**Hand-over note: visit to a distributor of surveying instruments**

They sell and hire to road builders and site contractors, and want a servo total station: a motor-driven telescope that reads both angles and measures distance, with a detachable controller. It turns to given angles or follows hand controls. It need not follow a prism by itself. Volume is 2,500 a year.

What they need:
- It must lock into their three-pin tribrachs: feet 11 mm across and 14 mm long on a 57 mm circle, with the lock entering each foot 5.5 to 8.5 mm from its end. The tilting axis lies 205 mm above the tribrach's face, like their prism carriers.
- Their carrying case allows 400 mm above that face and 250 mm of width. Complete mass: 7.5 kg at most.
- Both axes turn without end, at 40 degrees a second or more. The aim must hold with the power off, yet crews will push the instrument round by hand, and that must do no harm.
- Angles to 1 arc second, corrected when it stands up to 5 arc minutes off level.
- Magnification of at least 20, focus from 2 m. Distances to 3 km on a prism and 150 m on a plain grey surface.
- 12 V, 9 W, two hours on its own battery. It also takes their supply and serial cable, which has a four-pole HR10A-7 plug.
- Rain and dust to IP55, -20 to +50 °C.
- The handle bears a 280 N lift.

The hire fleet wants repairs done by exchanging units. Making it should cost no more than 3,500 euros.

We are an instrument maker with milling, turning, grinding, gear cutting, painting and an optical assembly room. Our regular suppliers cover sheet metal, forgings, extrusions, castings of every kind, plastics and rubber, springs, cut foam, circuit boards, glass and bearings.

**Design reasoning**

**Stacking it under a 205 mm axis**

The telescope must swing right over, and its eyepiece ends 91 mm from the tilting axis. That leaves 205 - 91 = 114 mm above the tribrach's face for the standing axis, its drive, angle sensor and slip ring, and the bridge of the yoke. Above, the swing ends at 296 mm. I put the grip's underside at about 330, which leaves room for fingers, and the handle ends at 354.

A single arm beside the telescope would be narrower than a yoke. But one arc second over a 25 mm bearing span is 0.12 µm, and over the 98 mm between two uprights it is 0.48 µm. I take two uprights, cast in one piece so that both bearing seats are bored in one set-up. The telescope can't enter such a yoke with its trunnions on, so they are separate flanged pieces, put in from outside.

The battery could go in an upright, but the distance meter in front of the telescope would then need a dead counterweight. I hang the battery behind the telescope, where it does that job. With the battery off, pack and case, about 0.38 kg × 9.81 × 0.048 m = 0.18 N m is out of balance, which the drive must hold.

The standing axis could be a lapped plain spindle, but 2 µm of play over 30 mm is already 14 arc seconds. I use two 71806 angular contact bearings, back to back, 23 mm apart, with a ground spacer that gives 100 N of preload. The spindle is case-hardened 16MnCr5 and the bush 100Cr6, both ground. The tilting axis runs in 6805 bearings. The right one locates, and the left one slides in a ground cell under a 100 N wave spring, so heat can't jam it.

**Holding still, yet giving way to a hand**

At most 5.4 kg turns on the standing axis. At an estimated 80 mm radius of gyration that is 0.035 kg m², and reaching 48 degrees a second in 0.2 s takes 0.15 N m. With seals, cold grease and the missing battery I ask for 0.5 N m.

Direct-drive motors are quick and silent, but let go when the power is off. A motor that fits here makes perhaps 0.1 N m per root watt, so 0.5 N m would cost 25 W, against 9 W for the whole instrument. I choose a 16 mm gearmotor with an 11:1 head and a single-start worm on a 100-tooth wheel. At 8,800 rpm, 1,100:1 gives 8 rpm, or 48 degrees a second. The motor's 3 W are 3.3 mN m there, times 1,100 is 3.6 N m; if a fifth survives the friction, 0.7 is left. The worm's lead angle is 3.6 degrees, so it locks itself.

A self-locking worm would break under a pushing hand, so each wheel sits in a clutch between two cork washers. A 75 N spring on a mean radius of 18.6 mm, with two faces, gives 2.8 N m times the friction. For cork at 0.22 to 0.30 that is 0.6 to 0.85 N m.

At slip, the worm feels 0.85 / 0.025 = 34 N of thrust. Its two flanged bearings are drawn together with 60 N, so no play opens. Worm and motor share a bracket that swings on the wheel's pitch line, where thrust has no lever. The teeth push it away with about 12 N at 30 mm; a 6.7 N spring at 69 mm holds it in mesh, and a stop pin keeps the teeth from jumping. The wheel is phosphor bronze, the worm stainless steel.

**One arc second for this money**

The slipping clutch and the worm's errors rule out reading the angle at the motor, so each shaft carries its own sensor. Glass circles with opposed reading heads are the safe route, but costly twice over. I use etched circuit boards: a 72 mm disc facing a stator across 0.4 mm, with 64 periods and a coarse track that makes the angle absolute. All fingers count at once, which cancels eccentricity. One arc second is still only 1/20,000 of a period, so graded shims set the gap to ±0.03, and the remaining error is mapped at calibration. A liquid tilt cell with a range of 6 arc minutes corrects the levelling.

The distance meter shares the telescope's objective, which saves a second large lens and keeps the beam on the crosshair. A dichroic cube turns 850 nm light aside to the fibres. I choose a pulsed laser for the grey surfaces, and subtract a reference path so that delays in laser and receiver cancel. Objective and focusing lens make 240 mm; with a 9.2 mm eyepiece that is 26 times. The focusing lens needs 7.7 of its 12 mm of travel to come from infinity to 1.7 m.

**Castings, mouldings and leads**

At 2,500 a year the yoke, deck, base and telescope housing are too hollow to mill from solid, and sand casting would need thicker walls. They are die-cast in A380. This asks for 1 to 1.5 degrees of draft on most walls and for pockets that open outward to slides; only seats and holes are machined, the seats mostly from 0.5 to 1 mm of stock. The yoke's covers and the controller's shells are PC-ABS mouldings, the handle is PA6-GF30 with a soft grip, and foam gaskets are cut on steel-rule dies. Drive, clutch and sensor are the same on both axes, so their tools serve 5,000 sets a year.

I buy motors, bearings, slip rings, sealed knob encoders, lenses, laser, tilt cell, touchscreen and battery pack. Its ten AA cells give 12 V × 2.5 Ah = 30 Wh. Cells of 1.6 Ah would give 19.2 Wh, or 2.1 h at 9 W when new and warm, and miss the two hours when old or frozen.

A six-way slip ring on each axis lets both turn without end. Leads reach the uprights through two windows in the yoke's arch. On each board, plugs with different pins have different numbers of ways, so no swap does harm. The motor bridges are limited to 0.49 A each; with 0.35 A for electronics that is 1.33 A, under the plugs' 1.5. It would still be 16 W, so the servo board holds both motors together to 9 / 12 - 0.35 = 0.40 A, and long turns go one axis at a time. The base socket points down, so its plug clears the controller as the yoke turns.

The standing axis is built on its deck, with drive, tilt sensor and angle sensor. The telescope is finished apart from its meter cover and battery, held between the uprights and given its trunnions, cells and bearings from outside. Then the yoke is lowered onto the deck. For service the side covers open onto the main and servo boards and the tilting drive, the battery unlatches, and the controller lifts off its hooks. The deck comes out as one exchange unit.

**Check against the brief**

- Tribrach, axis height and socket: met, 205 mm. The plug fits, but the buyer must still tell us its pin order and serial levels.
- Size: met, 354 mm high and 224 wide over the knobs. Mass: met, 6.4 kg at most.
- Endless turning: met. Speed: met at 12 V with one axis driving at a time, 48 degrees a second; a nearly flat pack, at 10 V, isn't shown to reach 40, as 48 × 10 / 12 = 40 leaves nothing for diodes and winding. Before release the gearhead needs a lower ratio, or the pack a higher cut-off.
- Holding without power and pushing by hand: met by calculation: 0.6 N m holds the 0.18 of a missing battery, and at 0.85 the worm's 34 N stay under its bearings' 60. Cork varies, so each clutch is measured.
- One arc second: to be tested. This is the largest risk, and it rests on calibration.
- Tilt correction: met in range, 6 arc minutes for 5; its accuracy is part of the arc second's test. Magnification and near focus: met, 26 times and 1.7 m.
- Both distances: to be tested. The cube passes only 34 of the objective's 40 mm. The laser's eye-safety class must be worked out too.
- 12 V: met. 9 W: not shown yet. One axis driving at its rated 0.35 A makes 0.70 A × 12 V = 8.4 W; a hard start, or both driving, makes (0.35 + 0.40) A × 12 V = 9.0 W. That leaves no margin, and the electronics' 0.35 A is an estimate, so before release the whole instrument's draw must be measured as both start, and the motors' limit lowered if it is over. Two hours: met with a new, warm pack at an average of 9 W, 30 / 9 = 3.3 h. Two hours take 18 of the 30 Wh. Whether that much is left in a worn pack, and at -20 °C, must be tested.
- IP55 and the temperature range: to be tested.
- 280 N lift: to be tested. Each M4 bolt sees 140 / 8.8 = 16 MPa, but the moulded arch needs a proof pull, and the spindle bearings lose their preload near that load; if the aim has shifted after the pull, their spacer must give more.
- Repair by exchange: met for the battery and controller, open for the deck unit; the telescope must first be taken out of its bearings, so we stock the yoke with its telescope as an exchange unit too, which ties up money. After a swap of deck or yoke the angles must be calibrated again, because the yoke's main board corrects the deck's circle. We must ask whether the hire fleet can do that; if not, the deck needs a memory for its own map.
- 3,500 euros: not costed. Shared drives, etched sensors, one objective and die castings serve it, but a priced parts list must show it before release.

Two more limits stay open until the buyer has answered on them. The crosshair isn't lit, and the controller has no battery, so it is dead off the instrument, though it keeps its jobs.

design.py (build123d, millimetres) builds the pieces and their assembly, and ends with product, the parts list, where each made piece names the folder of its shop programs. Its other words: bodies: what moves as one, the first standing still; joins: how the copies of a body hold; joints: a tree, each at 0 in the pose drawn; stops: copies that meet at the end of a range; couples: gears, screws, belts and cables; springs: their two ends; cables: drawn only; order: each copy with the way it comes from, and how far; show: about six seconds of the product at work; stands: false if it is held, hung or bolted down; mounted: what a wall, door or bench holds; comes_out: pulls right out; yearly: how many are made in a year; spec: the ratings, loads, sizes and flows of such a product; drives: what moves each axis; tools: tool points with their payload. Part 1 of 5:

FILE: design.py
"""Servo total station: a yoke on a tribrach base, a telescope with its distance meter, and a detachable controller."""

import math
from collections import namedtuple
from functools import cache

from build123d import *


# ---------------------------------------------------------------- shop sizes
DRAFT_IN, DRAFT_OUT = 1.5, 1
STOCK = 0.5  # on cast faces that are machined
WALL = 2.5  # of mouldings
FIT, PRESS = 0.03, 0.01  # come off a shaft that slides or turns, and off a bore that grips a bearing
GASKET, GASKET_GAP = 1, 0.8
FOAM, FOAM_GAP = 1.5, 1  # closed-cell sponge under long, light lids: 0.05 N/mm2 when squeezed by a third
PCB = 1.6
DRILL_POINT = 140
PITCH = {1.6: 0.35, 2: 0.4, 2.5: 0.45, 3: 0.5, 4: 0.7, 6: 1, 12: 0.75}
CLEAR = {1.6: 1.8, 2: 2.4, 2.5: 2.9, 3: 3.4, 4: 4.5, 6: 6.6}

RIGHT, FRONT = Plane.YZ, Plane.XZ
LEFT = Plane((0, 0, 0), (0, -1, 0), (-1, 0, 0))
BACK = Plane((0, 0, 0), (-1, 0, 0), (0, 1, 0))
UP, DOWN = Plane.XY, Plane((0, 0, 0), (1, 0, 0), (0, 0, -1))
ON, UNDER = (Align.CENTER, Align.CENTER, Align.MIN), (Align.CENTER, Align.CENTER, Align.MAX)

Holes = namedtuple("Holes", "plane spots d depth kind through", defaults=("drill", False))


def polar(radius, *angles):
    return [(radius * math.cos(math.radians(a)), radius * math.sin(math.radians(a))) for a in angles]


def circle_of(count, diameter, start=0):
    return polar(diameter / 2, *(start + 360 * k / count for k in range(count)))


def pairs(*spots):
    return [(side * x, y) for x, y in spots for side in (1, -1)]


def slope(degrees):
    return math.tan(math.radians(degrees))


# ---------------------------------------------------------------- base and axis 1
SEAT_Z, STUD_D, STUD_CIRCLE = 14, 11, 57  # three-pin Wild-type tribrach
SEAT_D, BASE_D, BASE_TOP, BASE_FLOOR, BASE_NECK = 80, 108, 43, 17.5, 30
SOCKET_Y, SOCKET_Z, SOCKET_BLOCK, SOCKET_SCREWS = 42, 22.5, (31, 16, 12), pairs((11, 0))
SOCKET_OUT, SOCKET_NOSE, SOCKET_WALL, SOCKET_NUT = 15, 16.5, 1.8, 10  # the socket points down: its plug stays within radius 63, and the controller passes outside 71
FLANGE_D, FLANGE_Z, FLANGE_TOP = 68, 20, 26
AXIS_BEARING, AXIS_BEARING_Z = (30, 42, 7), (28, 51)  # two 71806, back to back
INNER_SHOULDER, OUTER_SHOULDER = 33.5, 38.5
BUSH_PILOT, BUSH_FLANGE, BUSH_FLANGE_T, BUSH_D = 52, 66, 4, 50
DECK_Z, DECK_T, DECK_D, DECK_SKIRT_Z, YOKE_Z = 43.5, 4, 116, 38.5, 48
KERB_R, KERB_Y, KERB_T, KERB_TOP = 52.5, 33.8, 2.4, 51.5
CLUTCH_Z = 64
STUD_SPOTS, SPINDLE_SPOTS, BUSH_SPOTS = circle_of(3, STUD_CIRCLE), circle_of(3, STUD_CIRCLE, 60), circle_of(4, 59, 45)
FOOT_SPOTS, DOWEL_SPOTS = pairs((76, 16), (76, -16)), pairs((76, 0))

# ---------------------------------------------------------------- shaft end, clutch and worm drive of both axes
SHAFT_D, SHAFT_BORE, SHAFT_FLAT, SHAFT_THREAD, SHAFT_PITCH = 25, 10, 11.6, 9, 1.5  # for a KM5 lock nut
PLATE_D, PLATE_T, LINING_T, WHEEL_T, WAVE_T, NUT_T = 44, 2, 1, 5, 1.5, 7
SLEEVE_D, SLEEVE_FLAT, COLLAR_L = 30, 13.5, 6
WHEEL_Z = PLATE_T + LINING_T
NUT_Z = 2 * WHEEL_Z + WHEEL_T + WAVE_T
SHAFT_END = NUT_Z + NUT_T + 0.5
MODULE, TEETH, WORM_D, PRESSURE, BACKLASH = 0.5, 100, 8, 20, 0.08
LEAD, HELIX = math.pi * MODULE, math.degrees(math.atan(MODULE / WORM_D))
WORM_Y, WORM_Z = -(MODULE * TEETH + WORM_D) / 2, WHEEL_Z + WHEEL_T / 2
WORM_THREAD, BEARING_LUG, WORM_SCREW_X = (-8, 6), (-20, -13.5), 12.5
# Two flanged bearings stand back to back in the bracket's lug. Disc springs draw them together with 60 N against a clip, so the worm's thrust, 34 N either way when
# the clutch slips, opens no play and stays off the gearhead. The bracket swings on a second such pair, under 30 N.
WORM_BEARING, WORM_FLANGE, WORM_SPRINGS, WORM_CLIP = (4, 9, 4), (10.3, 1), (4.2, 8, 1.9), (3.2, 7, 0.6)  # F684ZZ, DIN 2093 B 8, DIN 6799
PIVOT_BEARING, PIVOT_FLANGE, PIVOT_SPRINGS, PIVOT_SPACER, PIVOT_L = (5, 8, 2.5), (9.2, 0.6), (5.2, 10, 1.9), (5.05, 6.5, 0.5), 12  # MF85ZZ, DIN 2093 C 10
MOTOR_D, MOTOR_X, MOTOR_L, MOTOR_SHAFT, MOTOR_SCREW_X = 16, 17, 42, 3, 24
BRACKET_Z, BRACKET_T, POST_Z = -5.5, 3, -12.5
PIVOT_Z = BRACKET_Z - PIVOT_FLANGE[1] - PIVOT_SPACER[2]
HUB_D, HUB_H = 10, PIVOT_L - PIVOT_SPACER[2] - 2 * PIVOT_FLANGE[1] - PIVOT_SPRINGS[2]
PIVOT = (-30, -MODULE * TEETH / 2)  # on the pitch line, so that the worm's thrust can't lever it out of mesh
STOP_PIN, TAIL_PIN, POST_PIN = (14, -37), (39, -16.5), (39, 1.5)
PIN_D, PIN_L, PIN_NECK, STOP_DEPTH = 3, 12, 2, 7
MESH_SPRING, MESH_COILS = (5.5, 0.6), 9  # 14.6 inside its loops when free and 20 when fitted: 6.7 N give 460 N mm; the teeth push back with 350 when the clutch slips
STOP_HOLE, STOP_LIFT = 3.8, 0.4  # lets the spring close the teeth's backlash, and keeps them from jumping
DRIVE_LEAN = 30

# ---------------------------------------------------------------- angle sensor of both axes
# A 24-bit capacitance converter on the stator reads 2 pF across the 0.4 gap to 0.1 arc second. A coarse track of one period tells which fine one it is, so the angle is absolute.
# All fingers count at once, which cancels eccentricity and etching errors; what is left is mapped at calibration.
ROTOR_D, ROTOR_T, ROTOR_RIM, DISC_D, DISC_BORE, DISC_T, STATOR_D = 80, 3, 3.6, 72, 26, 1, 81
RING_D, RING_Z, RING_SEAT, RING_TOP = 86, 3, 6, 9
SENSOR_PERIODS, SENSOR_TRACK = 64, (26.5, 34.5)
FINE_FEED, COARSE_TRACK, COARSE_FEED = (23.1, 4.2), (18, 2.5), (14.8, 2)  # radius, width
ROTOR_RELIEF = (31, 70, 1)  # air under the disc's copper
ROTOR_SPOTS, RING_LUGS, SLIP_SPOTS = circle_of(3, 18, 60), polar(47, 68, 112, 270), circle_of(3, 19, 90)
SLIP_D, SLIP_L, SLIP_FLANGE, SLIP_STUB, SLIP_SLEEVE = 12.4, 12, (24, 1.2), 5, (8, 4)
SENSOR_TURN, DECK_PILLAR, YOKE_PILLAR, BOARD_PILLAR = -40, 34, 24, 10
SHIM = (3.2, 6, 1)  # under each of the ring's lugs, chosen from 0.3 to 1.7 once disc and stator are glued: they set the gap to 0.4 +-0.03, and parallel
TILT_CELL, TILT_CELL_D, TILT_Z, TILT_BOARD_Z = (-50, 0), 18, 54, 72
TILT_LUGS, TILT_POSTS = [(-55, 29), (-55, -29), (-38, 0)], [(-44, 16), (-44, -16)]
SPRING_STACK = (3.2, 8, 2)  # disc springs under an adjusting screw, which moves 0.25 each way

# ---------------------------------------------------------------- yoke
AXIS_Z = SEAT_Z + 205
YOKE_X, YOKE_TOP, YOKE_WALL, GAP_X, POCKET_X, FLOOR_Z = 88, 273, 3.3, 37.6, 41.5, 124
WAIST, WAIST_Z, SHOULDER, CROWN, CROWN_Z = 34, 175, 50.5, 35, 271
ARCH_X, ARCH_SPRING, ARCH_Z, FOOT_T = 63, 96, 116, 6
WINDOW_Z, WINDOW = 106, (24, 10)  # cable way through the arch
COVER_SPOTS = pairs((29.6, 56), (28, 165), (30.5, 266))
PANEL_SPOTS = pairs((73, 57), (73, 100))
CELL_D, CELL_X, CELL_FLANGE, CELL_SPOTS = 44, 48, 58, circle_of(3, 51, 90)
BEARING, BEARING_X, SPACER_L = (25, 37, 7), 45, 3  # 6805-2RS of class P4, whose seals close the uprights
# The right bearing locates. The left one's outer ring slides in a ground seat, and a wave spring behind it preloads both with 100 N, five times what the worm's forces could open.
FLOAT, FLOAT_FIT, FLOAT_SPRING = 1.5, 0.002, (33.6, 36.8)
CLUTCH_X = BEARING_X + BEARING[2] + SPACER_L + COLLAR_L
SENSOR_X = CLUTCH_X + NUT_T + 0.5
SERVO_X, SERVO_LOW, SERVO_HIGH = 78, pairs((16, 68)), pairs((16, 131))
MAIN_X = SENSOR_X + RING_SEAT + BOARD_PILLAR
COVER_X, COVER_EDGE, COVER_FACE, COVER_BOSS, COVER_BOSS_D = YOKE_X + FOAM_GAP, 96, 102.3, 105.3, 50
LIMITER = (3.2, 4.4, WALL + FOAM_GAP)  # a sleeve round each cover screw takes its force and sets the gasket's gap
KNOB_D, KNOB_X, KNOB_L, KNOB_RIBS, KNOB_SPOTS = 35, 104, 14.5, 48, [(0, 144), (0, 88)]
KNOB_SHAFT, KNOB_TEETH, KNOB_BORE, KNOB_DRAFT = 6, 18, 5.9, 0.6  # sealed encoder of EC11 size, with a knurled, split shaft
# Two EPDM O-rings in silicone grease keep rain and dust out at each knob. One lies in the encoder's flange, which the nut draws hard onto the cover's inner face;
# the other comes fitted on the shaft's journal, and runs in the bush.
ENCODER_BUSH, ENCODER_BORE, ENCODER_PLAY, ENCODER_END_PLAY = (7, 7), 4.8, 0.04, 0.2  # M7 x 0.75
FLANGE_SEAL, FLANGE_GROOVE = (8, 1), (8.1, 10.9, 0.75)  # inside, outside and depth
SHAFT_SEAL, SHAFT_GROOVE, SHAFT_SEAL_Z = (3, 1), (3.1, 1.3), ENCODER_BUSH[1] / 2  # root and width

AZIMUTH_DRIVE = UP.offset(CLUTCH_Z)
ELEVATION_DRIVE = Plane((CLUTCH_X, 0, AXIS_Z), (0, *polar(1, DRIVE_LEAN - 90)[0]), (1, 0, 0))
AZIMUTH_SENSOR = Plane((0, 0, CLUTCH_Z + SHAFT_END), (*polar(1, SENSOR_TURN)[0], 0), (0, 0, 1))
ELEVATION_SENSOR = Plane((-SENSOR_X, 0, AXIS_Z), LEFT.x_dir, LEFT.z_dir)
CELL_PLANES = [Plane((0, 0, AXIS_Z), side.x_dir, side.z_dir) for side in (RIGHT, LEFT)]

# ---------------------------------------------------------------- handle
# z, x of the crease, x of the outside, half depth
ARCH_ROWS = [(YOKE_TOP, 70, 81.5, 18), (320, 65, 75.2, 15.6), (345, 59.5, 69, 14.3), (370, 52, 57.5, 13)]
HANDLE_TOP, HANDLE_SWEEP, HANDLE_ROUND, HANDLE_WALL = 368, 372, 15, 3
SEAM_FOOT, SEAM_KNEE, SEAM_TOP = 61.5, (53.8, 353.5), 356.5
OPENING_X, OPENING_Z, POST_TOP, BOLT_X = 47, 344.7, 343, 56
TOP_DIMPLE, GRIP_DIMPLE = (60, 1), (25, 0.5)  # radius and depth, over the standing axis
GRIP_BELLY = (32, 1.5, 600)  # half length, drop and radius of the swell under the grip
GRIP_FLOOR = 348

# ---------------------------------------------------------------- telescope, about the crossing of the axes
TUBE_X, TUBE_Y, NOSE_Z, TAIL_Z, TUBE_CORNER, SPOT_DEPTH = 35.5, 28, 74.5, -66, 4, 0.7
LID_Y, LID_TOP, LID_NOSE, LID_TAIL, LID_X, LID_SEAT = TUBE_Y + GASKET_GAP, 64, 53.5, -52.5, 34.3, 33
LID_SPOTS = pairs((31, 69.5), (31, -61))
PLUG_SPOTS, PLUG_D, PLUG_HOLE, DIMPLE = [(19.5, 44.5), (-24.3, 15.5)], 10, 6, (-4.6, 25.3)
SIGHT_D, SIGHT_FROM, SIGHT_TO, SIGHT_H, SIGHT_FOOT, SIGHT_BORE = 8.2, -14, 15.5, 6.5, 2.2, 6
SIGHT_SPOTS, ADJUSTER_SPOTS = pairs((8.6, -4.5)), pairs((6, 1))
TRUNNION_X, TRUNNION_FLANGE, TRUNNION_T, TRUNNION_PILOT = TUBE_X - SPOT_DEPTH, 43, 5, 16
TRUNNION_SPOTS = circle_of(4, 35)
OBJECTIVE_D, OBJECTIVE_TOP, BARREL_D, BARREL_END, BARREL_SCREW_Z = 47, 80, 45, 53, 71.3
LENS_D, LENS_Z, LENS_T, LENS_THREAD = 40, 57, 10, 42
BULKHEAD_Z, BULKHEAD_T, BULKHEAD_Y = 14, 5, 19.5
OPTIC_D, OPTIC_BORE, OPTIC_FLANGE, OPTIC_SPOTS = 24, 18, 38, circle_of(3, 31.5)
OPTIC_SHOULDER, OPTIC_END, OPTIC_END_SPOTS = -56, -58, polar(10.5, 0, 115, 245)  # uneven, so the prism housing fits one way only
OPTIC_MOUTH = (22, 4)  # flares to pass the objective's cone of light
FOCUS_PIN_Z, FOCUS_PIN, FOCUS_TRAVEL, FOCUS_LEAD, FOCUS_CELL, FOCUS_LENS = -46, 2, 6, 12, (-52, -21), 14
FOCUS_D, FOCUS_NECK, FOCUS_END, SLEEVE_END, HELIX_GROOVE, FOCUS_FLUTES = 54, 48, -74, -34, (2.1, 1.5), (30, 3)
PRISM_D, PRISM_END, PRISM_WEB, PRISM_SPOTS, PRISM = 42, -72, -62, circle_of(3, 38), (20, 12, 8.5)
EYE_X, EYE_D, EYE_Z, EYE_END, EYE_THREAD, EYE_FLUTES = -10, 18, -77, -90.5, 12, (16, 2)
METER_Y, METER_T, METER_SPOTS = 20, 3, pairs((27, 36), (27, -36))
METER_BOARD_X, METER_BOARD_Y, METER_LUGS = -21, 42, (25, -25)
SPLITTER_Z, SPLITTER, BACK_FOCUS, GLASS = 36, 30, 94, 1.52
MIRROR_Y, MIRROR, MIRROR_SPOTS = 38, (18, 26, 2), [*PLUG_SPOTS, (PLUG_SPOTS[0][0], PLUG_SPOTS[1][1])]  # the plugs cover two of its three screws
TIP_Z = round(SPLITTER_Z - BACK_FOCUS + (LENS_Z - SPLITTER_Z - SPLITTER / 2) + SPLITTER / GLASS + (MIRROR_Y - SPLITTER / 2))  # the objective's focus, by way of cube and mirror
RHOMB_Z, RHOMB_T, RHOMB_WIDE, RHOMB_OFFSET = 5, 4, 7, 5  # its knife edge lies on the beam's axis
SEND_Y, SEND_Z = MIRROR_Y + RHOMB_OFFSET, round(TIP_Z + (RHOMB_T + RHOMB_OFFSET) / GLASS - RHOMB_T, 1)  # the same focus, by way of the rhomboid prism
FERRULE_D, FERRULE_L, COUPLER_Y, COUPLER = 3, 8, 58, (-19, 6)
WEDGE_X, WEDGE_Y, WEDGE_TRACK, WEDGE_MOTOR, WEDGE_MOTOR_L = 17.5, 46, 10, 12, 25
GATES = [(WEDGE_X + x, WEDGE_Y + y) for x, y in polar(WEDGE_TRACK, -45, -135)]  # where the echo and the reference cross the grey wedge
RECEIVER_Y, RECEIVER_AT, RECEIVER_SPOTS = 28, (4, -32), [(15, -9.5), (-15, 9.5)]
BATTERY_Y, BATTERY_LID, BATTERY_ENDS = 33, 1.5, (-46, 64)
PACK, PACK_PLAY = (52, 73, 29.4), 0.5  # two rows of five AA cells at their largest (IEC HR6, 14.5 x 50.5), with tabs, insulators and sleeve
PACK_PAD, PACK_PAD_GAP = (20, 30, 3), 2  # foam keeps the pack on the lid, whatever its cells' size
DESICCANT, TUBE_DESICCANT_AT = (20, 30, 5), (0, -25)
TERMINAL_AT, TERMINAL = (20, BULKHEAD_Z - 2), (8, 5)  # the battery's contacts
TOE_X, TOE, TOE_Y = 14, (10, 3), (32.3, 34.1)
LATCH, LATCH_Z, LATCH_TOP, BARB, BARB_Y = (20, 1.8), -54.4, 60, (14, 0.8), 45  # a thumb frees it with 12 N
TELESCOPE = Pos(0, 0, AXIS_Z)

# ---------------------------------------------------------------- panel and controller, about the middle of the controller's face
PANEL_LEAN = 20
PANEL = Plane((0, -98, 66), (1, 0, 0), (0, *polar(1, 180 - PANEL_LEAN)[0]))
PLATE_X, PLATE_TOP, PLATE_W, SHELL_Z, NOTCH_R = 95, 121.5, -38, YOKE_Z + 0.3, KERB_R + 1.4
CATCH_X, CATCH, CATCH_RIB = 64, (10.2, 66.4), 2
REAR_X, REAR_Y, REAR_R = 86, 46, 57
VENT_AT, VENT_D, MEMBRANE, YOKE_DESICCANT_AT = (-50, 70), 3, (10, 0.3), (50, 75)  # the yoke breathes only here
ADAPTER_TOP, BACK_W, SEAM_W, SKIN = 69.4, -30, -20, 2.2
HOOKS, HOOK, HOOK_LIFT, HOOK_FUNNEL = pairs((57, 49), (57, -28)), (10, 3), 3.2, (1.4, 2)
CONTACT_AT, CONTACT = (0, 16), (26, 9)
CASE_X, CASE_TOP, CASE_BOTTOM, CASE_BROW = 88.3, 56.3, -54, 44.4
SCREEN_AT, SCREEN, DISPLAY = (-25.5, -0.5), (80.4, 62), (88, 70, 4.4)
KEY_PITCH, KEY_TOP, KEY_FOOT = 12.7, 1.2, -3.2
MAT_T, BOARD_GASKET, BOARD_GASKET_GAP = 0.8, 2, 1.4  # foam of this thickness lies on both sides of the key board
DISPLAY_W = -SKIN - DISPLAY[2]
KEY_BOARD_W = DISPLAY_W - BOARD_GASKET_GAP - MAT_T
NUMBER_KEY, SMALL_KEY, ENTER_KEY, ARROW_PAD = (9, 6.4), (7.6, 8), (8.2, 20.6), 21.6
NUMBER_SPOTS = [(39 + KEY_PITCH * col, 32.4 - KEY_PITCH * row) for row in range(4) for col in range(3)][:11]
FUNCTION_SPOTS = [*((77, 26.2 - KEY_PITCH * row) for row in range(3)), (65.4, -5.7), (34.7, -18.5), (34.7, -18.5 - KEY_PITCH)]
POWER_AT, ENTER_AT, ARROW_AT = (-79, 28.4), (68.7, -24.8), (51.7, -24.8)
DOME_SPOTS = [*NUMBER_SPOTS, *FUNCTION_SPOTS, POWER_AT, ENTER_AT, *((ARROW_AT[0] + x, ARROW_AT[1] + y) for x, y in circle_of(4, 13))]
CASE_SPOTS = [(-77.5, 39), (-77.5, -38), (24, 39), (24, -42), (79, 38.3), (77.5, -38)]
BUTTON_X, BUTTON_V, BUTTON_W, RELEASE_TRAVEL = (74, 89.5), (50, 57.5), -15.4, 4
BAR_W, BAR_KEY, BAR_SPRING = (-24, -21), (63.6, 78, 48.5), (60, 72.5, 38.5, 4)
BAR_CATCH, BAR_RAMP = 2, 50
DRY_ROOM = [(-49, -36, 3), (42, -36, 3), (42, 33, 3), (-61, 33, 3), (-61, -24, 3), (-49, -24, 3)]  # holds the electronics; hooks and release lie outside it
DRY_WALL = 1.6

# ---------------------------------------------------------------- boards: where they lie, and their plugs
MAIN = Plane((-MAIN_X, 0, AXIS_Z), LEFT.x_dir, LEFT.z_dir)
SERVO = RIGHT.offset(SERVO_X)
TILT = UP.offset(TILT_BOARD_Z)
METER = Plane((METER_BOARD_X, -METER_BOARD_Y, AXIS_Z), (0, 0, -1), (*polar(1, -DRAFT_OUT)[0], 0))  # leans with its lugs' draft
RECEIVER = Plane((RECEIVER_AT[0], -RECEIVER_Y, AXIS_Z + RECEIVER_AT[1]), FRONT.x_dir, FRONT.z_dir)
KEYS = Plane(PANEL.offset(KEY_BOARD_W).origin, -PANEL.x_dir, -PANEL.z_dir)
STATORS = [sensor.offset(RING_SEAT - PCB) for sensor in (AZIMUTH_SENSOR, ELEVATION_SENSOR)]
PLUG, RIBBON_PLUG, SHORT_RIBBON_PLUG = (10, 4, 5.5), (15, 5, 6), (12.5, 5, 6)
# On each board, plugs whose pins differ have different numbers of ways, so no lead mates where it would do harm.
PLUG_WAYS, PLUG_PITCH = 6, 1.25  # Molex PicoBlade
OTHER_WAYS = dict(motor=2, low_knob=3, high_knob=3, sensor=4, tilt=5, battery=5, telescope=7, yoke=7, panel=8, contact=8)
PLUG_NAMES = {2: "Two way plug", 3: "Three way plug", 4: "Four way plug", 5: "Five way plug", PLUG_WAYS: "Lead plug", 7: "Seven way plug", 8: "Eight way plug"}
MAIN_PLUGS = dict(base=(-22, -27), panel=(22, -27), tilt=(0, -27), telescope=(0, -15), sensor=(19, 24))
MAIN_RIBBONS, CHOKE_AT, MAIN_SLOT = dict(servo=(-10, -38), circle=(10, -38)), (-20, 18), (0, 24)
SERVO_PLUGS = dict(azimuth=(-14, 95), elevation=(14, 120), low_knob=(0, 68), high_knob=(-14, 120))
SERVO_RIBBON, SERVO_SLOT = (13, 95), (0, 107)
STATOR_PLUG, TILT_PLUG, SHIELD_AT = (0, 24), (-54, 20), (-55, -8)
METER_PLUGS, LASER_AT, LASER = dict(yoke=(12, 10), battery=(0, 10), motor=(38, -10), receiver=(24, -10)), (-38, -10), (8, 18)
RECEIVER_PLUG, BARREL_AT, PHOTODIODE = (-12, 0), (-6, -8), (7, 16)
KEY_PLUGS, KEY_SLOT, SPEAKER_AT = dict(contact=(0, -2), display=(25, -28)), (25, -19), (48, -12)


# ================================================================ sketches and features
def turn_at(points, k):
    a, b, c = (Vector(*points[(k + step) % len(points)][:2]) for step in (-1, 0, 1))
    return (b - a).normalized(), (c - b).normalized()


def outline(points):
    """A face through corners (x, y) or (x, y, radius), given counterclockwise."""
    corners = []
    for k, (x, y, *radius) in enumerate(points):
        at, (into, out) = Vector(x, y), turn_at(points, k)
        half = math.radians(into.get_angle(out)) / 2
        reach, bulge = (radius[0] * math.tan(half), radius[0] / math.cos(half) - radius[0]) if radius else (0, 0)
        corners.append((at - into * reach, at + (out - into).normalized() * bulge if reach else at, at + out * reach))
    edges = []
    for (start, middle, end), following in zip(corners, corners[1:] + corners[:1]):
        edges += [Edge.make_three_point_arc(start, middle, end)] if start != end else []
        edges += [Edge.make_line(end, following[0])] if end != following[0] else []
    return Face(Wire(edges))


def inset(points, by):
    """The same corners, moved inward."""
    moved = []
    for k, (x, y, *radius) in enumerate(points):
        into, out = turn_at(points, k)
        shift = Vector(-into.Y - out.Y, into.X + out.X) * (by / (1 + into.dot(out)))
        moved.append((x + shift.X, y + shift.Y, *(max(r - math.copysign(1, into.cross(out).Z) * by, 0.5) for r in radius)))
    return moved


def mirrored(half):
    """A whole outline from its right half, given from the bottom up."""
    return [*half, *((-x, *rest) for x, *rest in reversed(half) if x)]


def frame(x0, x1, y0, y1, *radius):
    return [(x0, y0, *radius), (x1, y0, *radius), (x1, y1, *radius), (x0, y1, *radius)]


def pad(at, size, *radius):
    return frame(at[0] - size[0] / 2, at[0] + size[0] / 2, at[1] - size[1] / 2, at[1] + size[1] / 2, *radius)


def prism(plane, points, start, end, draft=0, mode=Mode.ADD):
    """An outline drawn from one height to another, narrowing by its draft."""
    face, way = plane.offset(start) * outline(points), plane.z_dir * math.copysign(1, end - start)
    if not draft:
        return extrude(face, abs(end - start), dir=way, mode=mode)
    return blend(plane, (start, points), (end, inset(points, abs(end - start) * slope(draft))), mode=mode)


def blend(plane, *levels, mode=Mode.ADD):
    """A ruled loft through (height, outline) levels."""
    return loft([plane.offset(z) * outline(points) for z, points in levels], ruled=True, mode=mode)


def bosses(plane, spots, d, start, end, draft=DRAFT_IN, mode=Mode.ADD):
    """Round bosses or pins, d across where they start, narrowing by their draft."""
    with Locations(plane.offset(start)), Locations(*(Pos(spot) * Rot(0 if end > start else 180, 0, 0) for spot in spots)):
        if draft:
            Cone(d / 2, d / 2 - abs(end - start) * slope(draft), abs(end - start), align=ON, mode=mode)
        else:
            Cylinder(d / 2, abs(end - start), align=ON, mode=mode)


def bores(plane, spots, d, start, end, draft=0):
    bosses(plane, spots, d, start, end, draft, Mode.SUBTRACT)


def core_size(holes):
    """Diameter and full depth of the drill that goes first."""
    if holes.kind == "tap":
        return holes.d - PITCH[holes.d], holes.depth + (0 if holes.through else 3 * PITCH[holes.d])
    if holes.kind == "ream":
        return holes.d - (0.1 if holes.d < 5 else 0.2), holes.depth + (0 if holes.through else 1)
    return holes.d, holes.depth


def drill(*sets):
    """Drilled, tapped and reamed holes; blind ones end in the drill's point."""
    for holes in sets:
        d, depth = core_size(holes)
        tip = [] if holes.through else [(d / 2, -depth), (0, -depth - d / 2 / slope(DRILL_POINT / 2))]
        step = [(0, -depth)] if holes.through else [(d / 2, -holes.depth)] if depth > holes.depth else []
        corners = dict.fromkeys([(0, 0.01), (holes.d / 2, 0.01), (holes.d / 2, -holes.depth), *step, *tip])
        with Locations(holes.plane), Locations(*holes.spots):
            add(Solid.revolve(FRONT * outline(list(corners)), 360, Axis.Z), mode=Mode.SUBTRACT)


def chamfered(profile):
    """Corners (r, z) or (r, z, chamfer) as plain points."""
    points = []
    for k, (r, z, *size) in enumerate(profile):
        into, out = turn_at(profile, k)
        points += [(r - into.X * size[0], z - into.Y * size[0]), (r + out.X * size[0], z + out.Y * size[0])] if size else [(r, z)]
    return points


def turned(profile, mode=Mode.ADD):
    """A half section revolved about Z."""
    return revolve(FRONT * outline(chamfered(profile)), Axis.Z, mode=mode)


def helical_groove(section, lead, first, last):
    """A right-hand groove: one turn is swept, and cut again at each lead."""
    path = Wire(Edge.make_helix(lead, lead, section[0][0]))
    turn = Solid.sweep(FRONT * outline(section), path, is_frenet=True)
    for k in range(first, last):
        add(turn.moved(Pos(0, 0, k * lead)), mode=Mode.SUBTRACT, clean=False)


def bush_profile(bore, d, start, end, *chamfer_size):
    return frame(bore / 2, d / 2, start, end, *chamfer_size)


# ================================================================ base
BASE_HOLES = [Holes(DOWN.offset(-SEAT_Z), [(x, -y) for x, y in STUD_SPOTS], 6.1, FLANGE_Z - SEAT_Z, through=True),
              Holes(DOWN.offset(-SEAT_Z), [(x, -y) for x, y in SPINDLE_SPOTS], CLEAR[4], FLANGE_Z - SEAT_Z, through=True)]
SOCKET = Plane((0, SOCKET_Y, SOCKET_Z), BACK.x_dir, BACK.z_dir)
LEAD_AT, LEAD_HOLE = (0, -1.4), 7
SOCKET_HOLES = [Holes(SOCKET, SOCKET_SCREWS, 2.5, 8.5, "tap", True), Holes(SOCKET, [LEAD_AT], LEAD_HOLE, 6, through=True)]
BASE_SINK, BASE_BOSS, BASE_BOTTOM = 9, 24, 10


def base_body(stock=0):
    seat, neck, rim = SEAT_Z - STOCK, SEAT_D / 2, BASE_D / 2
    with BuildPart() as base:
        revolve(FRONT * outline([(0, BASE_BOTTOM), (11, BASE_BOTTOM, 1), (11.3, seat), (neck - 0.5, seat), (neck, BASE_NECK, 2), (rim - 0.3, 39, 2), (rim, BASE_TOP), (rim - 3, BASE_TOP),
                                 (rim - 3.3, 40.4, 1), (neck - 3, 31.5, 3), (neck - 3.6, BASE_FLOOR, 1), (8.6, BASE_FLOOR, 1), (8.3, 13, 1), (0, 13)]), Axis.Z)
        for k in range(6):  # pads under the spindle's flange
            prism(UP.rotated((0, 0, 60 * k)), frame(23, neck - 1.5, -5, 5, 3), BASE_FLOOR - 1, FLANGE_Z + 2, 3)
        prism(UP, mirrored([(0, 38.5, 30), (16, 34.5), (16, SOCKET_Y + STOCK + 0.3, 1)]), 33.4, seat, DRAFT_OUT)
        if not stock:
            turned(bush_profile(BASE_BOSS, BASE_D, 0, SEAT_Z), Mode.SUBTRACT)
            bores(UP, [(0, 0)], FLANGE_D, FLANGE_Z, FLANGE_Z + 3)
            prism(UP, frame(-20, 20, SOCKET_Y, 50), 0, 31, mode=Mode.SUBTRACT)
    return base.part


def make_base():
    with BuildPart() as base:
        add(base_body())
        drill(*BASE_HOLES, *SOCKET_HOLES)
        bores(UP, SPINDLE_SPOTS, BASE_SINK, SEAT_Z, SEAT_Z + 3, 45)
    return base.part


STUD_FLATS, STUD_GROOVE = (9, 4), (8, 5.5, 8.5)
STUD = [(0, 0), (STUD_D / 2, 0, 1.5), (STUD_D / 2, STUD_GROOVE[1]), (STUD_GROOVE[0] / 2, STUD_GROOVE[1]), (STUD_GROOVE[0] / 2, STUD_GROOVE[2]), (STUD_D / 2, STUD_GROOVE[2]),
        (STUD_D / 2, SEAT_Z, 0.3), (3, SEAT_Z), (3, FLANGE_TOP + 1, 0.7), (0, FLANGE_TOP + 1)]


def make_stud():
    with BuildPart() as stud:
        turned(STUD)  # the tribrach's lock enters the groove
        with Locations(*pairs((STUD_FLATS[0] / 2 + 2, 0))):
            Box(4, STUD_D, STUD_FLATS[1], align=ON, mode=Mode.SUBTRACT)
    return stud.part


SOCKET_MOUTH = Plane((0, SOCKET_OUT * slope(DRAFT_OUT) - SOCKET_BLOCK[1] / 2, SOCKET_OUT), (1, 0, 0), (0, *polar(1, 180 - DRAFT_OUT)[0]))
SOCKET_HOLE = 8.2  # Hirose HR10A-7R panel hole


def socket_form(wall=0):
    """The block's outside, or what lies a wall's thickness inside it. The end of its nose keeps the socket's nut from turning."""
    (wide, high, deep), end = SOCKET_BLOCK, SOCKET_OUT + SOCKET_NUT / 2 + 0.2 + SOCKET_WALL
    with BuildPart() as form:
        prism(UP, pad((0, 0), (wide - 2 * wall, high - 2 * wall), 2 - wall / 2), 0, end - wall, DRAFT_OUT)
        for x0, x1 in ((SOCKET_NOSE / 2 - wall, wide), (-wide, wall - SOCKET_NOSE / 2)):
            prism(UP, frame(x0, x1, -high, high), deep - wall, end + 1, -DRAFT_OUT, Mode.SUBTRACT)
    return form.part


def make_socket_block():
    deep = SOCKET_BLOCK[2]
    with BuildPart() as block:
        add(socket_form())
        add(socket_form(SOCKET_WALL), mode=Mode.SUBTRACT)
        for x, y in SOCKET_SCREWS:
            prism(UP, pad((x + math.copysign(0.6, x), y), (6.4, 5.6), 1.5), deep - 1, 0, DRAFT_OUT)
        bores(UP, SOCKET_SCREWS, CLEAR[2.5] + 0.3, 0, deep, 0.7)
        bores(FRONT, [(0, SOCKET_OUT)], SOCKET_HOLE, 0, SOCKET_BLOCK[1])
    return block.part


def shaft_end(end, stock=0, thread_l=SHAFT_THREAD):
    """The threaded end that spindle and trunnions share."""
    seat = (SHAFT_D - FIT) / 2 + stock
    return [(seat, end - thread_l), (SHAFT_D / 2, end - thread_l), (SHAFT_D / 2, end, 1), (SHAFT_BORE / 2, end, 0.4)]


def rotor_holes(end):
    return Holes(UP.offset(end), ROTOR_SPOTS, 2.5, 6, "tap")


def clutch_flat(start, end, turn=0):
    prism(UP.rotated((0, 0, turn)), frame(SHAFT_FLAT, SHAFT_D, -SHAFT_D / 2, SHAFT_D / 2), start, end, mode=Mode.SUBTRACT)


# The lock nut clamps clutch hub, both inner rings and the spacer between them on the spindle's shoulder. The pair then has its own preload of 100 N, and no play to rock or lift in.
(BUSH_Z, SPACER_TOP), SPACER_Z, BUSH_TOP = AXIS_BEARING_Z, AXIS_BEARING_Z[0] + AXIS_BEARING[2], AXIS_BEARING_Z[1] + AXIS_BEARING[2]
SPINDLE_END, JOURNAL_TOP = CLUTCH_Z + SHAFT_END, BUSH_TOP - 0.5
SPINDLE_HOLES = [Holes(UP.offset(FLANGE_TOP), STUD_SPOTS, 6, FLANGE_TOP - FLANGE_Z, "tap", True), Holes(UP.offset(FLANGE_TOP), SPINDLE_SPOTS, 4, FLANGE_TOP - FLANGE_Z, "tap", True),
                 rotor_holes(SPINDLE_END)]


def spindle_profile(stock=0):
    journal, flange = AXIS_BEARING[0] / 2 + stock, (FLANGE_D - FIT) / 2
    return [(SHAFT_BORE / 2, FLANGE_Z, 1), (flange, FLANGE_Z, 0.5), (flange, FLANGE_TOP, 0.5), (INNER_SHOULDER / 2, FLANGE_TOP), (INNER_SHOULDER / 2, BUSH_Z + stock), (journal, BUSH_Z + stock),
            (journal, JOURNAL_TOP, 0.5 + stock), ((SHAFT_D - FIT) / 2 + stock, JOURNAL_TOP), *shaft_end(SPINDLE_END, stock)]


def make_spindle():
    with BuildPart() as spindle:
        turned(spindle_profile())
        clutch_flat(CLUTCH_Z - COLLAR_L, SPINDLE_END)
        drill(*SPINDLE_HOLES)
    return spindle.part


BUSH_HOLES = Holes(UP.offset(YOKE_Z + BUSH_FLANGE_T), BUSH_SPOTS, CLEAR[3], BUSH_FLANGE_T, through=True)


def bush_section(stock=0):
    seat, pilot, top = (AXIS_BEARING[1] - PRESS) / 2 - stock, (BUSH_PILOT - FIT) / 2 + stock, YOKE_Z + BUSH_FLANGE_T
    return [(OUTER_SHOULDER / 2, SPACER_Z - stock), (seat, SPACER_Z - stock), (seat, BUSH_Z, 0.5 + stock), (pilot, BUSH_Z, 0.6 + stock), (pilot, YOKE_Z), (BUSH_FLANGE / 2, YOKE_Z, 0.4),
            (BUSH_FLANGE / 2, top, 0.4), (BUSH_D / 2, top), (BUSH_D / 2, BUSH_TOP, 0.5), (seat, BUSH_TOP, 0.5 + stock), (seat, SPACER_TOP + stock), (OUTER_SHOULDER / 2, SPACER_TOP + stock)]


def make_bush():
    with BuildPart() as bush:
        turned(bush_section())
        drill(BUSH_HOLES)
    return bush.part


def preload_section(stock=0):  # ground to the length between the bush's shoulders
    return bush_profile(AXIS_BEARING[0] + 0.1, INNER_SHOULDER, SPACER_Z - stock, SPACER_TOP + stock, 0.2 + stock)


def make_preload_spacer():
    with BuildPart() as spacer:
        turned(preload_section())
    return spacer.part


# ================================================================ worm drive and clutch
def drive_pads(drive):
    """Plane, spots and diameter of the bosses that carry a drive."""
    return [(drive.offset(PIVOT_Z), [PIVOT], 9), (drive.offset(PIVOT_Z), [STOP_PIN], 7), (drive.offset(POST_Z), [POST_PIN], 7)]


def drive_holes(drive):
    return [Holes(drive.offset(PIVOT_Z), [PIVOT], 4, 8, "tap"), Holes(drive.offset(PIVOT_Z), [STOP_PIN], PIN_D, STOP_DEPTH, "ream"), Holes(drive.offset(POST_Z), [POST_PIN], PIN_D, 5, "ream")]


def cast_pads(pads, floor, stock):
    """Bosses that rise from the floor, a plane, to their machined tops."""
    for plane, spots, d in pads:
        high = floor.to_local_coords(plane.origin).Z
        bosses(plane, spots, d + 2 * high * slope(DRAFT_IN), -high, stock)


WHEEL_BLANK = [(SLEEVE_D / 2, 0, 0.4), (MODULE * (TEETH / 2 + 1), 0), (MODULE * (TEETH / 2 + 1), WHEEL_T), (SLEEVE_D / 2, WHEEL_T, 0.4)]


def make_worm_wheel():
    pitch_r = MODULE * TEETH / 2
    flank = [(pitch_r + rise, math.degrees((LEAD / 4 - rise * slope(PRESSURE)) / pitch_r)) for rise in (-1.25 * MODULE, MODULE)]
    tooth = [*((r, -half) for r, half in flank), *reversed(flank)]
    twist = math.degrees(WHEEL_T / 2 * slope(HELIX) / pitch_r)
    with BuildPart() as wheel:
        blend(UP, *((z, [polar(r, 360 * k / TEETH + angle + lean)[0] for k in range(TEETH) for r, angle in tooth]) for z, lean in ((0, -twist), (WHEEL_T, twist))))
        turned([(0, 0), *chamfered(WHEEL_BLANK)[1::-1], *chamfered(WHEEL_BLANK)[:-3:-1], (0, WHEEL_T)], Mode.SUBTRACT)
    return wheel.part


WORM_NECK, WORM_HUB, WORM_HUB_FROM, WORM_TIP_D, WORM_ROOT_D = 6.4, 8, 9, WORM_D + 2 * MODULE, WORM_D - 2.5 * MODULE
WORM_ROOT_GAP = LEAD / 2 + BACKLASH - 2.5 * MODULE * slope(PRESSURE)
WORM_FACES = (BEARING_LUG[0] - WORM_FLANGE[1], BEARING_LUG[1] + WORM_FLANGE[1])
WORM_START, WORM_SHOULDER, WORM_END, WORM_JOURNAL = WORM_FACES[0] - 2, WORM_FACES[1] + WORM_SPRINGS[2], MOTOR_X - 1, WORM_BEARING[0] - FLOAT_FIT
CLIP_GROOVE = (WORM_CLIP[0] / 2, WORM_FACES[0] - WORM_CLIP[2], WORM_FACES[0] + 0.05)
WORM_HOLES = [Holes(UP.offset(WORM_END), [(0, 0)], MOTOR_SHAFT, 8, "ream"), Holes(BACK.offset(WORM_HUB / 2), [(0, WORM_SCREW_X)], 2, 3.5, "tap", True)]


def worm_profile(stock=0):
    journal = WORM_JOURNAL / 2 + stock
    return [(0, WORM_START), (journal, WORM_START, 0.3 + stock), (journal, WORM_SHOULDER), (2.7, WORM_SHOULDER), (2.7, WORM_THREAD[0]), (WORM_TIP_D / 2, WORM_THREAD[0]),
            (WORM_TIP_D / 2, WORM_THREAD[1]), (WORM_NECK / 2, WORM_THREAD[1]), (WORM_NECK / 2, WORM_HUB_FROM), (WORM_HUB / 2, WORM_HUB_FROM), (WORM_HUB / 2, WORM_END, 0.3), (0, WORM_END)]


def make_worm():
    root, over = WORM_ROOT_D / 2, WORM_TIP_D / 2 + 0.1
    mouth = WORM_ROOT_GAP / 2 + (over - root) * slope(PRESSURE)
    with BuildPart() as worm:
        turned(worm_profile())
        turned(frame(CLIP_GROOVE[0], WORM_BEARING[0], *CLIP_GROOVE[1:]), Mode.SUBTRACT)
        helical_groove([(root, -WORM_ROOT_GAP / 2), (over, -mouth), (over, mouth), (root, WORM_ROOT_GAP / 2)], LEAD, -6, 5)
        drill(*WORM_HOLES)
    return worm.part


WORM_AXIS = Plane((0, WORM_Y, WORM_Z), RIGHT.x_dir, RIGHT.z_dir)
MOTOR_RING, MOTOR_RING_D, LUG_D, LUG_FOOT = (20, 29), 22, 12.6, WORM_Z - WORM_FLANGE[0] / 2 - 0.35
STOP_WAY = Vector(STOP_PIN[1] - PIVOT[1], PIVOT[0] - STOP_PIN[0]).normalized()  # how the bracket passes the stop pin as it lifts
STOP_AT = tuple(Vector(STOP_PIN) - STOP_WAY * (STOP_LIFT - (STOP_HOLE - PIN_D) / 2))[:2]

MESH_LIFT = round(math.degrees(STOP_LIFT / math.dist(PIVOT, STOP_PIN)), 1)
BRACKET_TOP_HOLES = [Holes(UP.offset(BRACKET_Z + HUB_H), [PIVOT], PIVOT_BEARING[1] - PRESS, HUB_H, "ream", True), Holes(UP.offset(BRACKET_Z + BRACKET_T), [STOP_AT], STOP_HOLE, BRACKET_T, through=True),
                     Holes(UP.offset(BRACKET_Z + 6), [TAIL_PIN], PIN_D, 6, "ream", True)]
BRACKET_BORES = [Holes(WORM_AXIS.offset(MOTOR_RING[1] + STOCK), [(0, 0)], MOTOR_D, 11, "ream", True),
                 Holes(WORM_AXIS.offset(BEARING_LUG[1]), [(0, 0)], WORM_BEARING[1] - PRESS, BEARING_LUG[1] - BEARING_LUG[0], "ream", True)]
BRACKET_SET_SCREW = Holes(UP.offset(WORM_Z + MOTOR_RING_D / 2), [(MOTOR_SCREW_X, WORM_Y)], 3, 3.5, "tap", True)


def worm_bracket_body(stock=0):
    with BuildPart() as bracket:
        plate = [(-31, -29.2), (-25.5, -29.2, 2), (-22.5, -36, 2), (4, -36, 4), (10, -41, 4), (31, -41, 2), (31, -22.5, 3), (43.2, -20.6, 4), (43.2, -12.3, 4), (30, -12.3, 5),
                 (22, -17.3, 5), (11, -24.6, 5), (-10, -24.6, 2), (-11.8, -22, 1), (-24, -20.8, 3), (-31, -20.8)]
        prism(UP, plate, BRACKET_Z, BRACKET_Z + BRACKET_T, 3)
        for (x0, x1), d in ((MOTOR_RING, MOTOR_RING_D), ((BEARING_LUG[0] - STOCK, BEARING_LUG[1] + STOCK), LUG_D)):
            top = WORM_Z + d / 2
            lean = (top - BRACKET_Z) * slope(DRAFT_OUT)
            with BuildPart() as lug:
                prism(RIGHT, [(WORM_Y - d / 2 - lean, BRACKET_Z), (WORM_Y + d / 2 + lean, BRACKET_Z), (WORM_Y + d / 2, top, d / 2 - 2), (WORM_Y - d / 2, top, d / 2 - 2)], x0 - 1, x1 + 1)
                prism(FRONT, [(x0 - lean, BRACKET_Z), (x1 + lean, BRACKET_Z), (x1, top + 1), (x0, top + 1)], 0, 50, mode=Mode.INTERSECT)
        bosses(UP, [PIVOT], HUB_D, BRACKET_Z, BRACKET_Z + HUB_H + stock)
        bosses(UP, [TAIL_PIN], 7, BRACKET_Z, BRACKET_Z + 6)
        if stock:  # the motor's bore is cored
            bores(WORM_AXIS, [(0, 0)], MOTOR_D - 1, MOTOR_RING[1] + 1, MOTOR_RING[0] - 1, DRAFT_IN)
    return bracket.part


def make_worm_bracket():
    with BuildPart() as bracket:
        add(worm_bracket_body())
        for x in (BEARING_LUG[0] - 1, BEARING_LUG[1] + 1):  # seats of the bearings' flanges
            prism(UP, pad((x, WORM_Y), (2, 2 * LUG_D)), LUG_FOOT, WORM_Z + LUG_D, mode=Mode.SUBTRACT)
        drill(*BRACKET_TOP_HOLES, *BRACKET_BORES, BRACKET_SET_SCREW)
    return bracket.part


HUB = [(SHAFT_D / 2, -COLLAR_L, 0.3), (INNER_SHOULDER / 2, -COLLAR_L, 0.3), (INNER_SHOULDER / 2, 0), (PLATE_D / 2, 0, 0.3), (PLATE_D / 2, PLATE_T, 0.2), ((SLEEVE_D - FIT) / 2, PLATE_T),
       ((SLEEVE_D - FIT) / 2, NUT_Z, 0.3), (SHAFT_D / 2, NUT_Z, 0.3)]
HUB_SCREW = Holes(RIGHT.offset(INNER_SHOULDER / 2), [(0, -COLLAR_L / 2)], 3, 5, "tap", True)
SLEEVE_FLAT_Z, PLATE_PLAY = WHEEL_Z + WHEEL_T + LINING_T / 2, 0.05


def make_clutch_hub():
    """The lock nut clamps it solid with its shaft, and a set screw bears on the shaft's flat. Its length sets the wave spring."""
    with BuildPart() as hub:
        turned(HUB)
        for turn in (0, 180):
            prism(UP.rotated((0, 0, turn)), frame(SLEEVE_FLAT, SLEEVE_D, -SLEEVE_D / 2, SLEEVE_D / 2), SLEEVE_FLAT_Z, NUT_Z, mode=Mode.SUBTRACT)
        drill(HUB_SCREW)
    return hub.part


def make_clutch_plate():
    with BuildPart() as plate:
        Cylinder(PLATE_D / 2, PLATE_T, align=ON)
        with BuildSketch():
            Circle(SLEEVE_D / 2 + PLATE_PLAY)
            Rectangle(2 * (SLEEVE_FLAT + PLATE_PLAY), PLATE_D, mode=Mode.INTERSECT)
        extrude(amount=PLATE_T, mode=Mode.SUBTRACT)
    return plate.part


def ring(bore, d, length):
    with BuildPart() as piece:
        Cylinder(d / 2, length, align=ON)
        Cylinder(bore / 2, length, align=ON, mode=Mode.SUBTRACT)
    return piece.part


LINING_BORE, LINING_FREE = SLEEVE_D + 0.4, 1.2
MESH_SPRING_L = math.dist(TAIL_PIN, POST_PIN) + PIN_NECK  # inside the loops, which bear on the far sides of the pins' necks
MESH_SPRING_FREE = (MESH_COILS + 1) * MESH_SPRING[1] + 2 * (MESH_SPRING[0] - 2 * MESH_SPRING[1])  # close wound, with two full loops


def make_friction_washer():
    return ring(LINING_BORE, PLATE_D, LINING_FREE)


def make_mesh_spring():
    return ring(MESH_SPRING[0] - 2 * MESH_SPRING[1], MESH_SPRING[0], MESH_SPRING_L)


# ================================================================ angle sensor
ROTOR_BORE = SLIP_SLEEVE[0] - 0.2  # grips the rubber sleeve that drives the slip ring, and passes its lead's plug
ROTOR = [(ROTOR_BORE / 2, -3, 0.3), ((SHAFT_BORE - FIT) / 2, -3, 0.4), ((SHAFT_BORE - FIT) / 2, 0), (ROTOR_D / 2, 0, 0.4), (ROTOR_D / 2, ROTOR_RIM, 0.3), (DISC_D / 2 + 0.1, ROTOR_RIM),
         (DISC_D / 2 + 0.1, ROTOR_T), (ROTOR_BORE / 2, ROTOR_T, 0.3)]
ROTOR_HOLES = Holes(UP.offset(ROTOR_T), circle_of(6, 2 * math.hypot(*ROTOR_SPOTS[0])), CLEAR[2.5], ROTOR_T, through=True)
RING_HOLES = [Holes(UP.offset(RING_SEAT), RING_LUGS, CLEAR[3], RING_SEAT - RING_Z, through=True), Holes(UP.offset(RING_TOP), SLIP_SPOTS, 2, RING_TOP - RING_SEAT, "tap", True)]
RING_BORE = STATOR_D + 0.2


def make_sensor_rotor():
    with BuildPart() as rotor:
        turned(ROTOR)
        turned(bush_profile(*ROTOR_RELIEF[:2], ROTOR_T - ROTOR_RELIEF[2], ROTOR_T), Mode.SUBTRACT)
        drill(ROTOR_HOLES)
    return rotor.part


def sensor_ring_body(stock=0):
    with BuildPart() as holder:
        turned([(SLIP_SLEEVE[0] / 2 + 0.3, RING_SEAT - stock), (RING_BORE / 2 - stock, RING_SEAT - stock), (RING_BORE / 2 - stock / 2, RING_Z - stock), (RING_D / 2 + (RING_TOP - RING_Z + stock) * slope(2), RING_Z - stock),
                (RING_D / 2, RING_TOP), (SLIP_SLEEVE[0] / 2 + 0.5, RING_TOP)])
        for k in range(3):  # windows between the spokes
            window = [(*polar(r, 120 * k - 30 + angle)[0], 3) for r, angle in ((15, -38), (37, -52), (38, -18), (38, 18), (37, 52), (15, 38))]
            prism(UP, window, RING_TOP, RING_Z, 3, Mode.SUBTRACT)
        for x, y in RING_LUGS:
            prism(UP.rotated((0, 0, math.degrees(math.atan2(y, x)))), [(41.5, -5), (50.6, -3.6, 3.2), (50.6, 3.6, 3.2), (41.5, 5)], RING_Z - STOCK, RING_SEAT, 2)
        split(bisect_by=UP.offset(RING_Z - stock))
    return holder.part


def make_sensor_ring():
    with BuildPart() as holder:
        add(sensor_ring_body())
        drill(*RING_HOLES)
    return holder.part


TILT_T = 3
TILT_HOLES = Holes(UP.offset(TILT_BOARD_Z), TILT_POSTS, 2.5, 6, "tap")


def tilt_carrier_body():
    """It stands on three stacks of disc springs; the two outer screws level the cell."""
    with BuildPart() as carrier:
        prism(UP, [(-34.3, -4, 3), (-34.3, 4, 3), (-39.5, 10, 4), (-39.5, 20, 4), (-52, 33.2, 4), (-59.5, 33.2, 4), (-61, 0, 30), (-59.5, -33.2, 4), (-52, -33.2, 4), (-39.5, -20, 4), (-39.5, -10, 4)],
              TILT_Z, TILT_Z + TILT_T, 3)
        bosses(UP, TILT_POSTS, 6.6, TILT_Z, TILT_BOARD_Z)
        bores(UP, [TILT_CELL], TILT_CELL_D + 0.3, TILT_Z + TILT_T, TILT_Z + 2, 5)
        bores(UP, TILT_LUGS, CLEAR[3] + 0.3, TILT_Z + TILT_T, TILT_Z, 3)
    return carrier.part


def make_tilt_carrier():
    with BuildPart() as carrier:
        add(tilt_carrier_body())
        drill(TILT_HOLES)
    return carrier.part


# ================================================================ deck and yoke
DECK_PILLARS = AZIMUTH_SENSOR.offset(RING_Z - SHIM[2] - DECK_PILLAR)
TILT_SEAT = UP.offset(TILT_Z - SPRING_STACK[2])
DECK_PADS = [*drive_pads(AZIMUTH_DRIVE), (DECK_PILLARS, RING_LUGS, 7), (TILT_SEAT, TILT_LUGS, SPRING_STACK[1])]
DECK_FACE = UP.offset(YOKE_Z)
DECK_HOLES = [*drive_holes(AZIMUTH_DRIVE), Holes(DECK_PILLARS, RING_LUGS, 3, 5.8, "tap"), Holes(TILT_SEAT, TILT_LUGS, 3, 5.8, "tap"),
              Holes(DECK_FACE, BUSH_SPOTS, 3, 6.5, "tap", True), Holes(DECK_FACE, FOOT_SPOTS, CLEAR[4], YOKE_Z - DECK_Z, through=True),
              Holes(DECK_FACE, DOWEL_SPOTS, PIN_D, YOKE_Z - DECK_Z, "ream", True)]


def kerb():
    """Stands behind the lower edges of panel plate and rear cover, and carries the gaskets that these press."""
    foot = DECK_Z + DECK_T
    with BuildPart() as wall:
        bosses(UP, [(0, 0)], 2 * KERB_R, foot, KERB_TOP, 3)
        prism(UP, pad((0, 0), (2 * ARCH_X, 2 * KERB_Y)), foot, KERB_TOP, 3)
        bores(UP, [(0, 0)], 2 * (KERB_R - KERB_T), foot, KERB_TOP, -3)
        prism(UP, pad((0, 0), (2 * YOKE_X, 2 * (KERB_Y - KERB_T))), foot, KERB_TOP, -3, Mode.SUBTRACT)
    return wall.part


def deck_body(stock=0):
    top = DECK_Z + DECK_T
    with BuildPart() as deck:
        prism(UP, pad((0, 0), (2 * YOKE_X, 2 * WAIST), 2), DECK_Z, top, 2)
        turned([(0, DECK_Z), (DECK_D / 2 - 3, DECK_Z), (DECK_D / 2 - 2.7, DECK_SKIRT_Z), (DECK_D / 2 - 0.2, DECK_SKIRT_Z), (DECK_D / 2, DECK_Z), (DECK_D / 2 - 0.2, top), (0, top)])
        for side in (1, -1):  # pads under the yoke's feet
            prism(UP, pad((side * (ARCH_X + YOKE_X) / 2, 0), (YOKE_X - ARCH_X - 1, 2 * WAIST - 1), 2), top, YOKE_Z + stock, 3)
        bosses(UP, [(0, 0)], BUSH_FLANGE + 1, top, YOKE_Z + stock, 3)
        bosses(UP, [(0, 0)], BUSH_FLANGE + 1, DECK_Z, YOKE_Z - 6.5, 3)
        add(kerb())
        cast_pads(DECK_PADS, UP.offset(top - 1), stock)
        bores(UP, [(0, 0)], BUSH_PILOT - stock * 0.8, YOKE_Z + 1, DECK_SKIRT_Z, 2 if stock else 0)
    return deck.part


def make_deck():
    with BuildPart() as deck:
        add(deck_body())
        drill(*DECK_HOLES)
    return deck.part


UPRIGHT = [(WAIST, WAIST_Z, 20), (SHOULDER, AXIS_Z, 20), (CROWN, CROWN_Z, 5)]
SIDE = mirrored([(WAIST, YOKE_Z, 2), *UPRIGHT, (20, YOKE_TOP, 30)])
POCKET = mirrored([(26, YOKE_Z + FOOT_T, 2), (26, 60.3, 2.2), (30.7, 60.8, 2), (30.7, 95, 2), (27, 96.5, 1.5), (27, 103.5, 1.5), (30.7, 105, 2), (30.7, 161.2, 2), (24.5, 161.5, 3.2), (24.5, 168.5, 3.2),
                   (30.7, 168.8, 2), (30.7, 175.6, 9), (47, AXIS_Z, 17), (34, 262.7, 2.2), (27.2, 262.7, 2.5), (27.2, 268.9, 2.2), (20, YOKE_TOP - YOKE_WALL, 20)])
BOLT_SEAT_Z, BOLT_SEAT_X, BOLT_SEAT = 269.4, 50, (18, 10)
YOKE_PILLARS = ELEVATION_SENSOR.offset(RING_Z - SHIM[2] - YOKE_PILLAR)
SERVO_PILLARS = SERVO.offset(-YOKE_PILLAR)
YOKE_PADS = {1: [*drive_pads(ELEVATION_DRIVE), (SERVO_PILLARS, SERVO_HIGH, 7), (SERVO, SERVO_LOW, 6.5)], -1: [(YOKE_PILLARS, RING_LUGS, 7)]}
YOKE_SIDE_HOLES = {side: [Holes(plane.offset(CELL_X), CELL_SPOTS, 3, 6.8, "tap"), Holes(face.offset(YOKE_X), COVER_SPOTS, 3, 7, "tap")]
                   for side, plane, face in zip((1, -1), CELL_PLANES, (RIGHT, LEFT))}
YOKE_SIDE_HOLES[1] += [*drive_holes(ELEVATION_DRIVE), Holes(SERVO_PILLARS, SERVO_HIGH, 3, 7, "tap"), Holes(SERVO, SERVO_LOW, 3, 7, "tap")]
YOKE_SIDE_HOLES[-1] += [Holes(YOKE_PILLARS, RING_LUGS, 3, 5.8, "tap")]
YOKE_FOOT_HOLES = [Holes(DOWN.offset(-YOKE_Z), FOOT_SPOTS, 4, FOOT_T + 1, "tap", True), Holes(DOWN.offset(-YOKE_Z), DOWEL_SPOTS, PIN_D + 0.02, FOOT_T + 1, "ream", True)]
YOKE_TOP_HOLES = Holes(UP.offset(YOKE_TOP), pairs((BOLT_X, 0)), CLEAR[4], YOKE_WALL + 1, through=True)
YOKE_FACE_HOLES = [Holes(face.offset(WAIST), PANEL_SPOTS, 3, 9, "tap", True) for face in (FRONT, BACK)]


def arch(grow=0):
    return inset(mirrored([(ARCH_X, 30), (ARCH_X, ARCH_SPRING, 22), (40, ARCH_Z, 22)]), -grow)


@cache
def yoke_skin():
    """The yoke's outside as cast, drafted to the front and to the back."""
    gap = lambda y: mirrored([(GAP_X + y * slope(DRAFT_OUT), FLOOR_Z - y * slope(2.5), 6), (GAP_X + y * slope(DRAFT_OUT), 290)])
    with BuildPart() as skin:
        prism(RIGHT, mirrored([(0, YOKE_Z - 1), (WAIST, YOKE_Z - 0.4), *UPRIGHT, (20, YOKE_TOP + 0.4, 30), (0, YOKE_TOP + 0.8)]), -YOKE_X, YOKE_X)
        blend(FRONT, (-60, gap(60)), (0, gap(0)), (60, gap(60)), mode=Mode.SUBTRACT)
        fillet([e for e in skin.edges() if max(abs(v.X) for v in e.vertices()) < POCKET_X and (abs(e.center().Y) > 30 or e.center().Z > 260)
                and abs(e.center().Y) > 1 and e.center().Z > FLOOR_Z - 5], 3.5)
        blend(FRONT, (-60, arch(60 * slope(DRAFT_IN))), (0, arch()), (60, arch(60 * slope(DRAFT_IN))), mode=Mode.SUBTRACT)
    return skin.part


@cache
def yoke_pocket():
    """The room inside the right upright."""
    with BuildPart() as pocket:
        prism(RIGHT, POCKET, YOKE_X, POCKET_X, DRAFT_IN)
        prism(FRONT, arch(4), -60, 60, mode=Mode.SUBTRACT)
    return pocket.part


def yoke_passages(face, plane, stock, mode=Mode.SUBTRACT):
    """The bore for a bearing cell, and the cables' window."""
    bosses(plane, [(0, 0)], CELL_D - stock, CELL_X + 1, GAP_X - 1, DRAFT_IN if stock else 0, mode)
    prism(face, pad((0, WINDOW_Z), WINDOW, 4), ARCH_X + 5, POCKET_X, DRAFT_IN, mode)
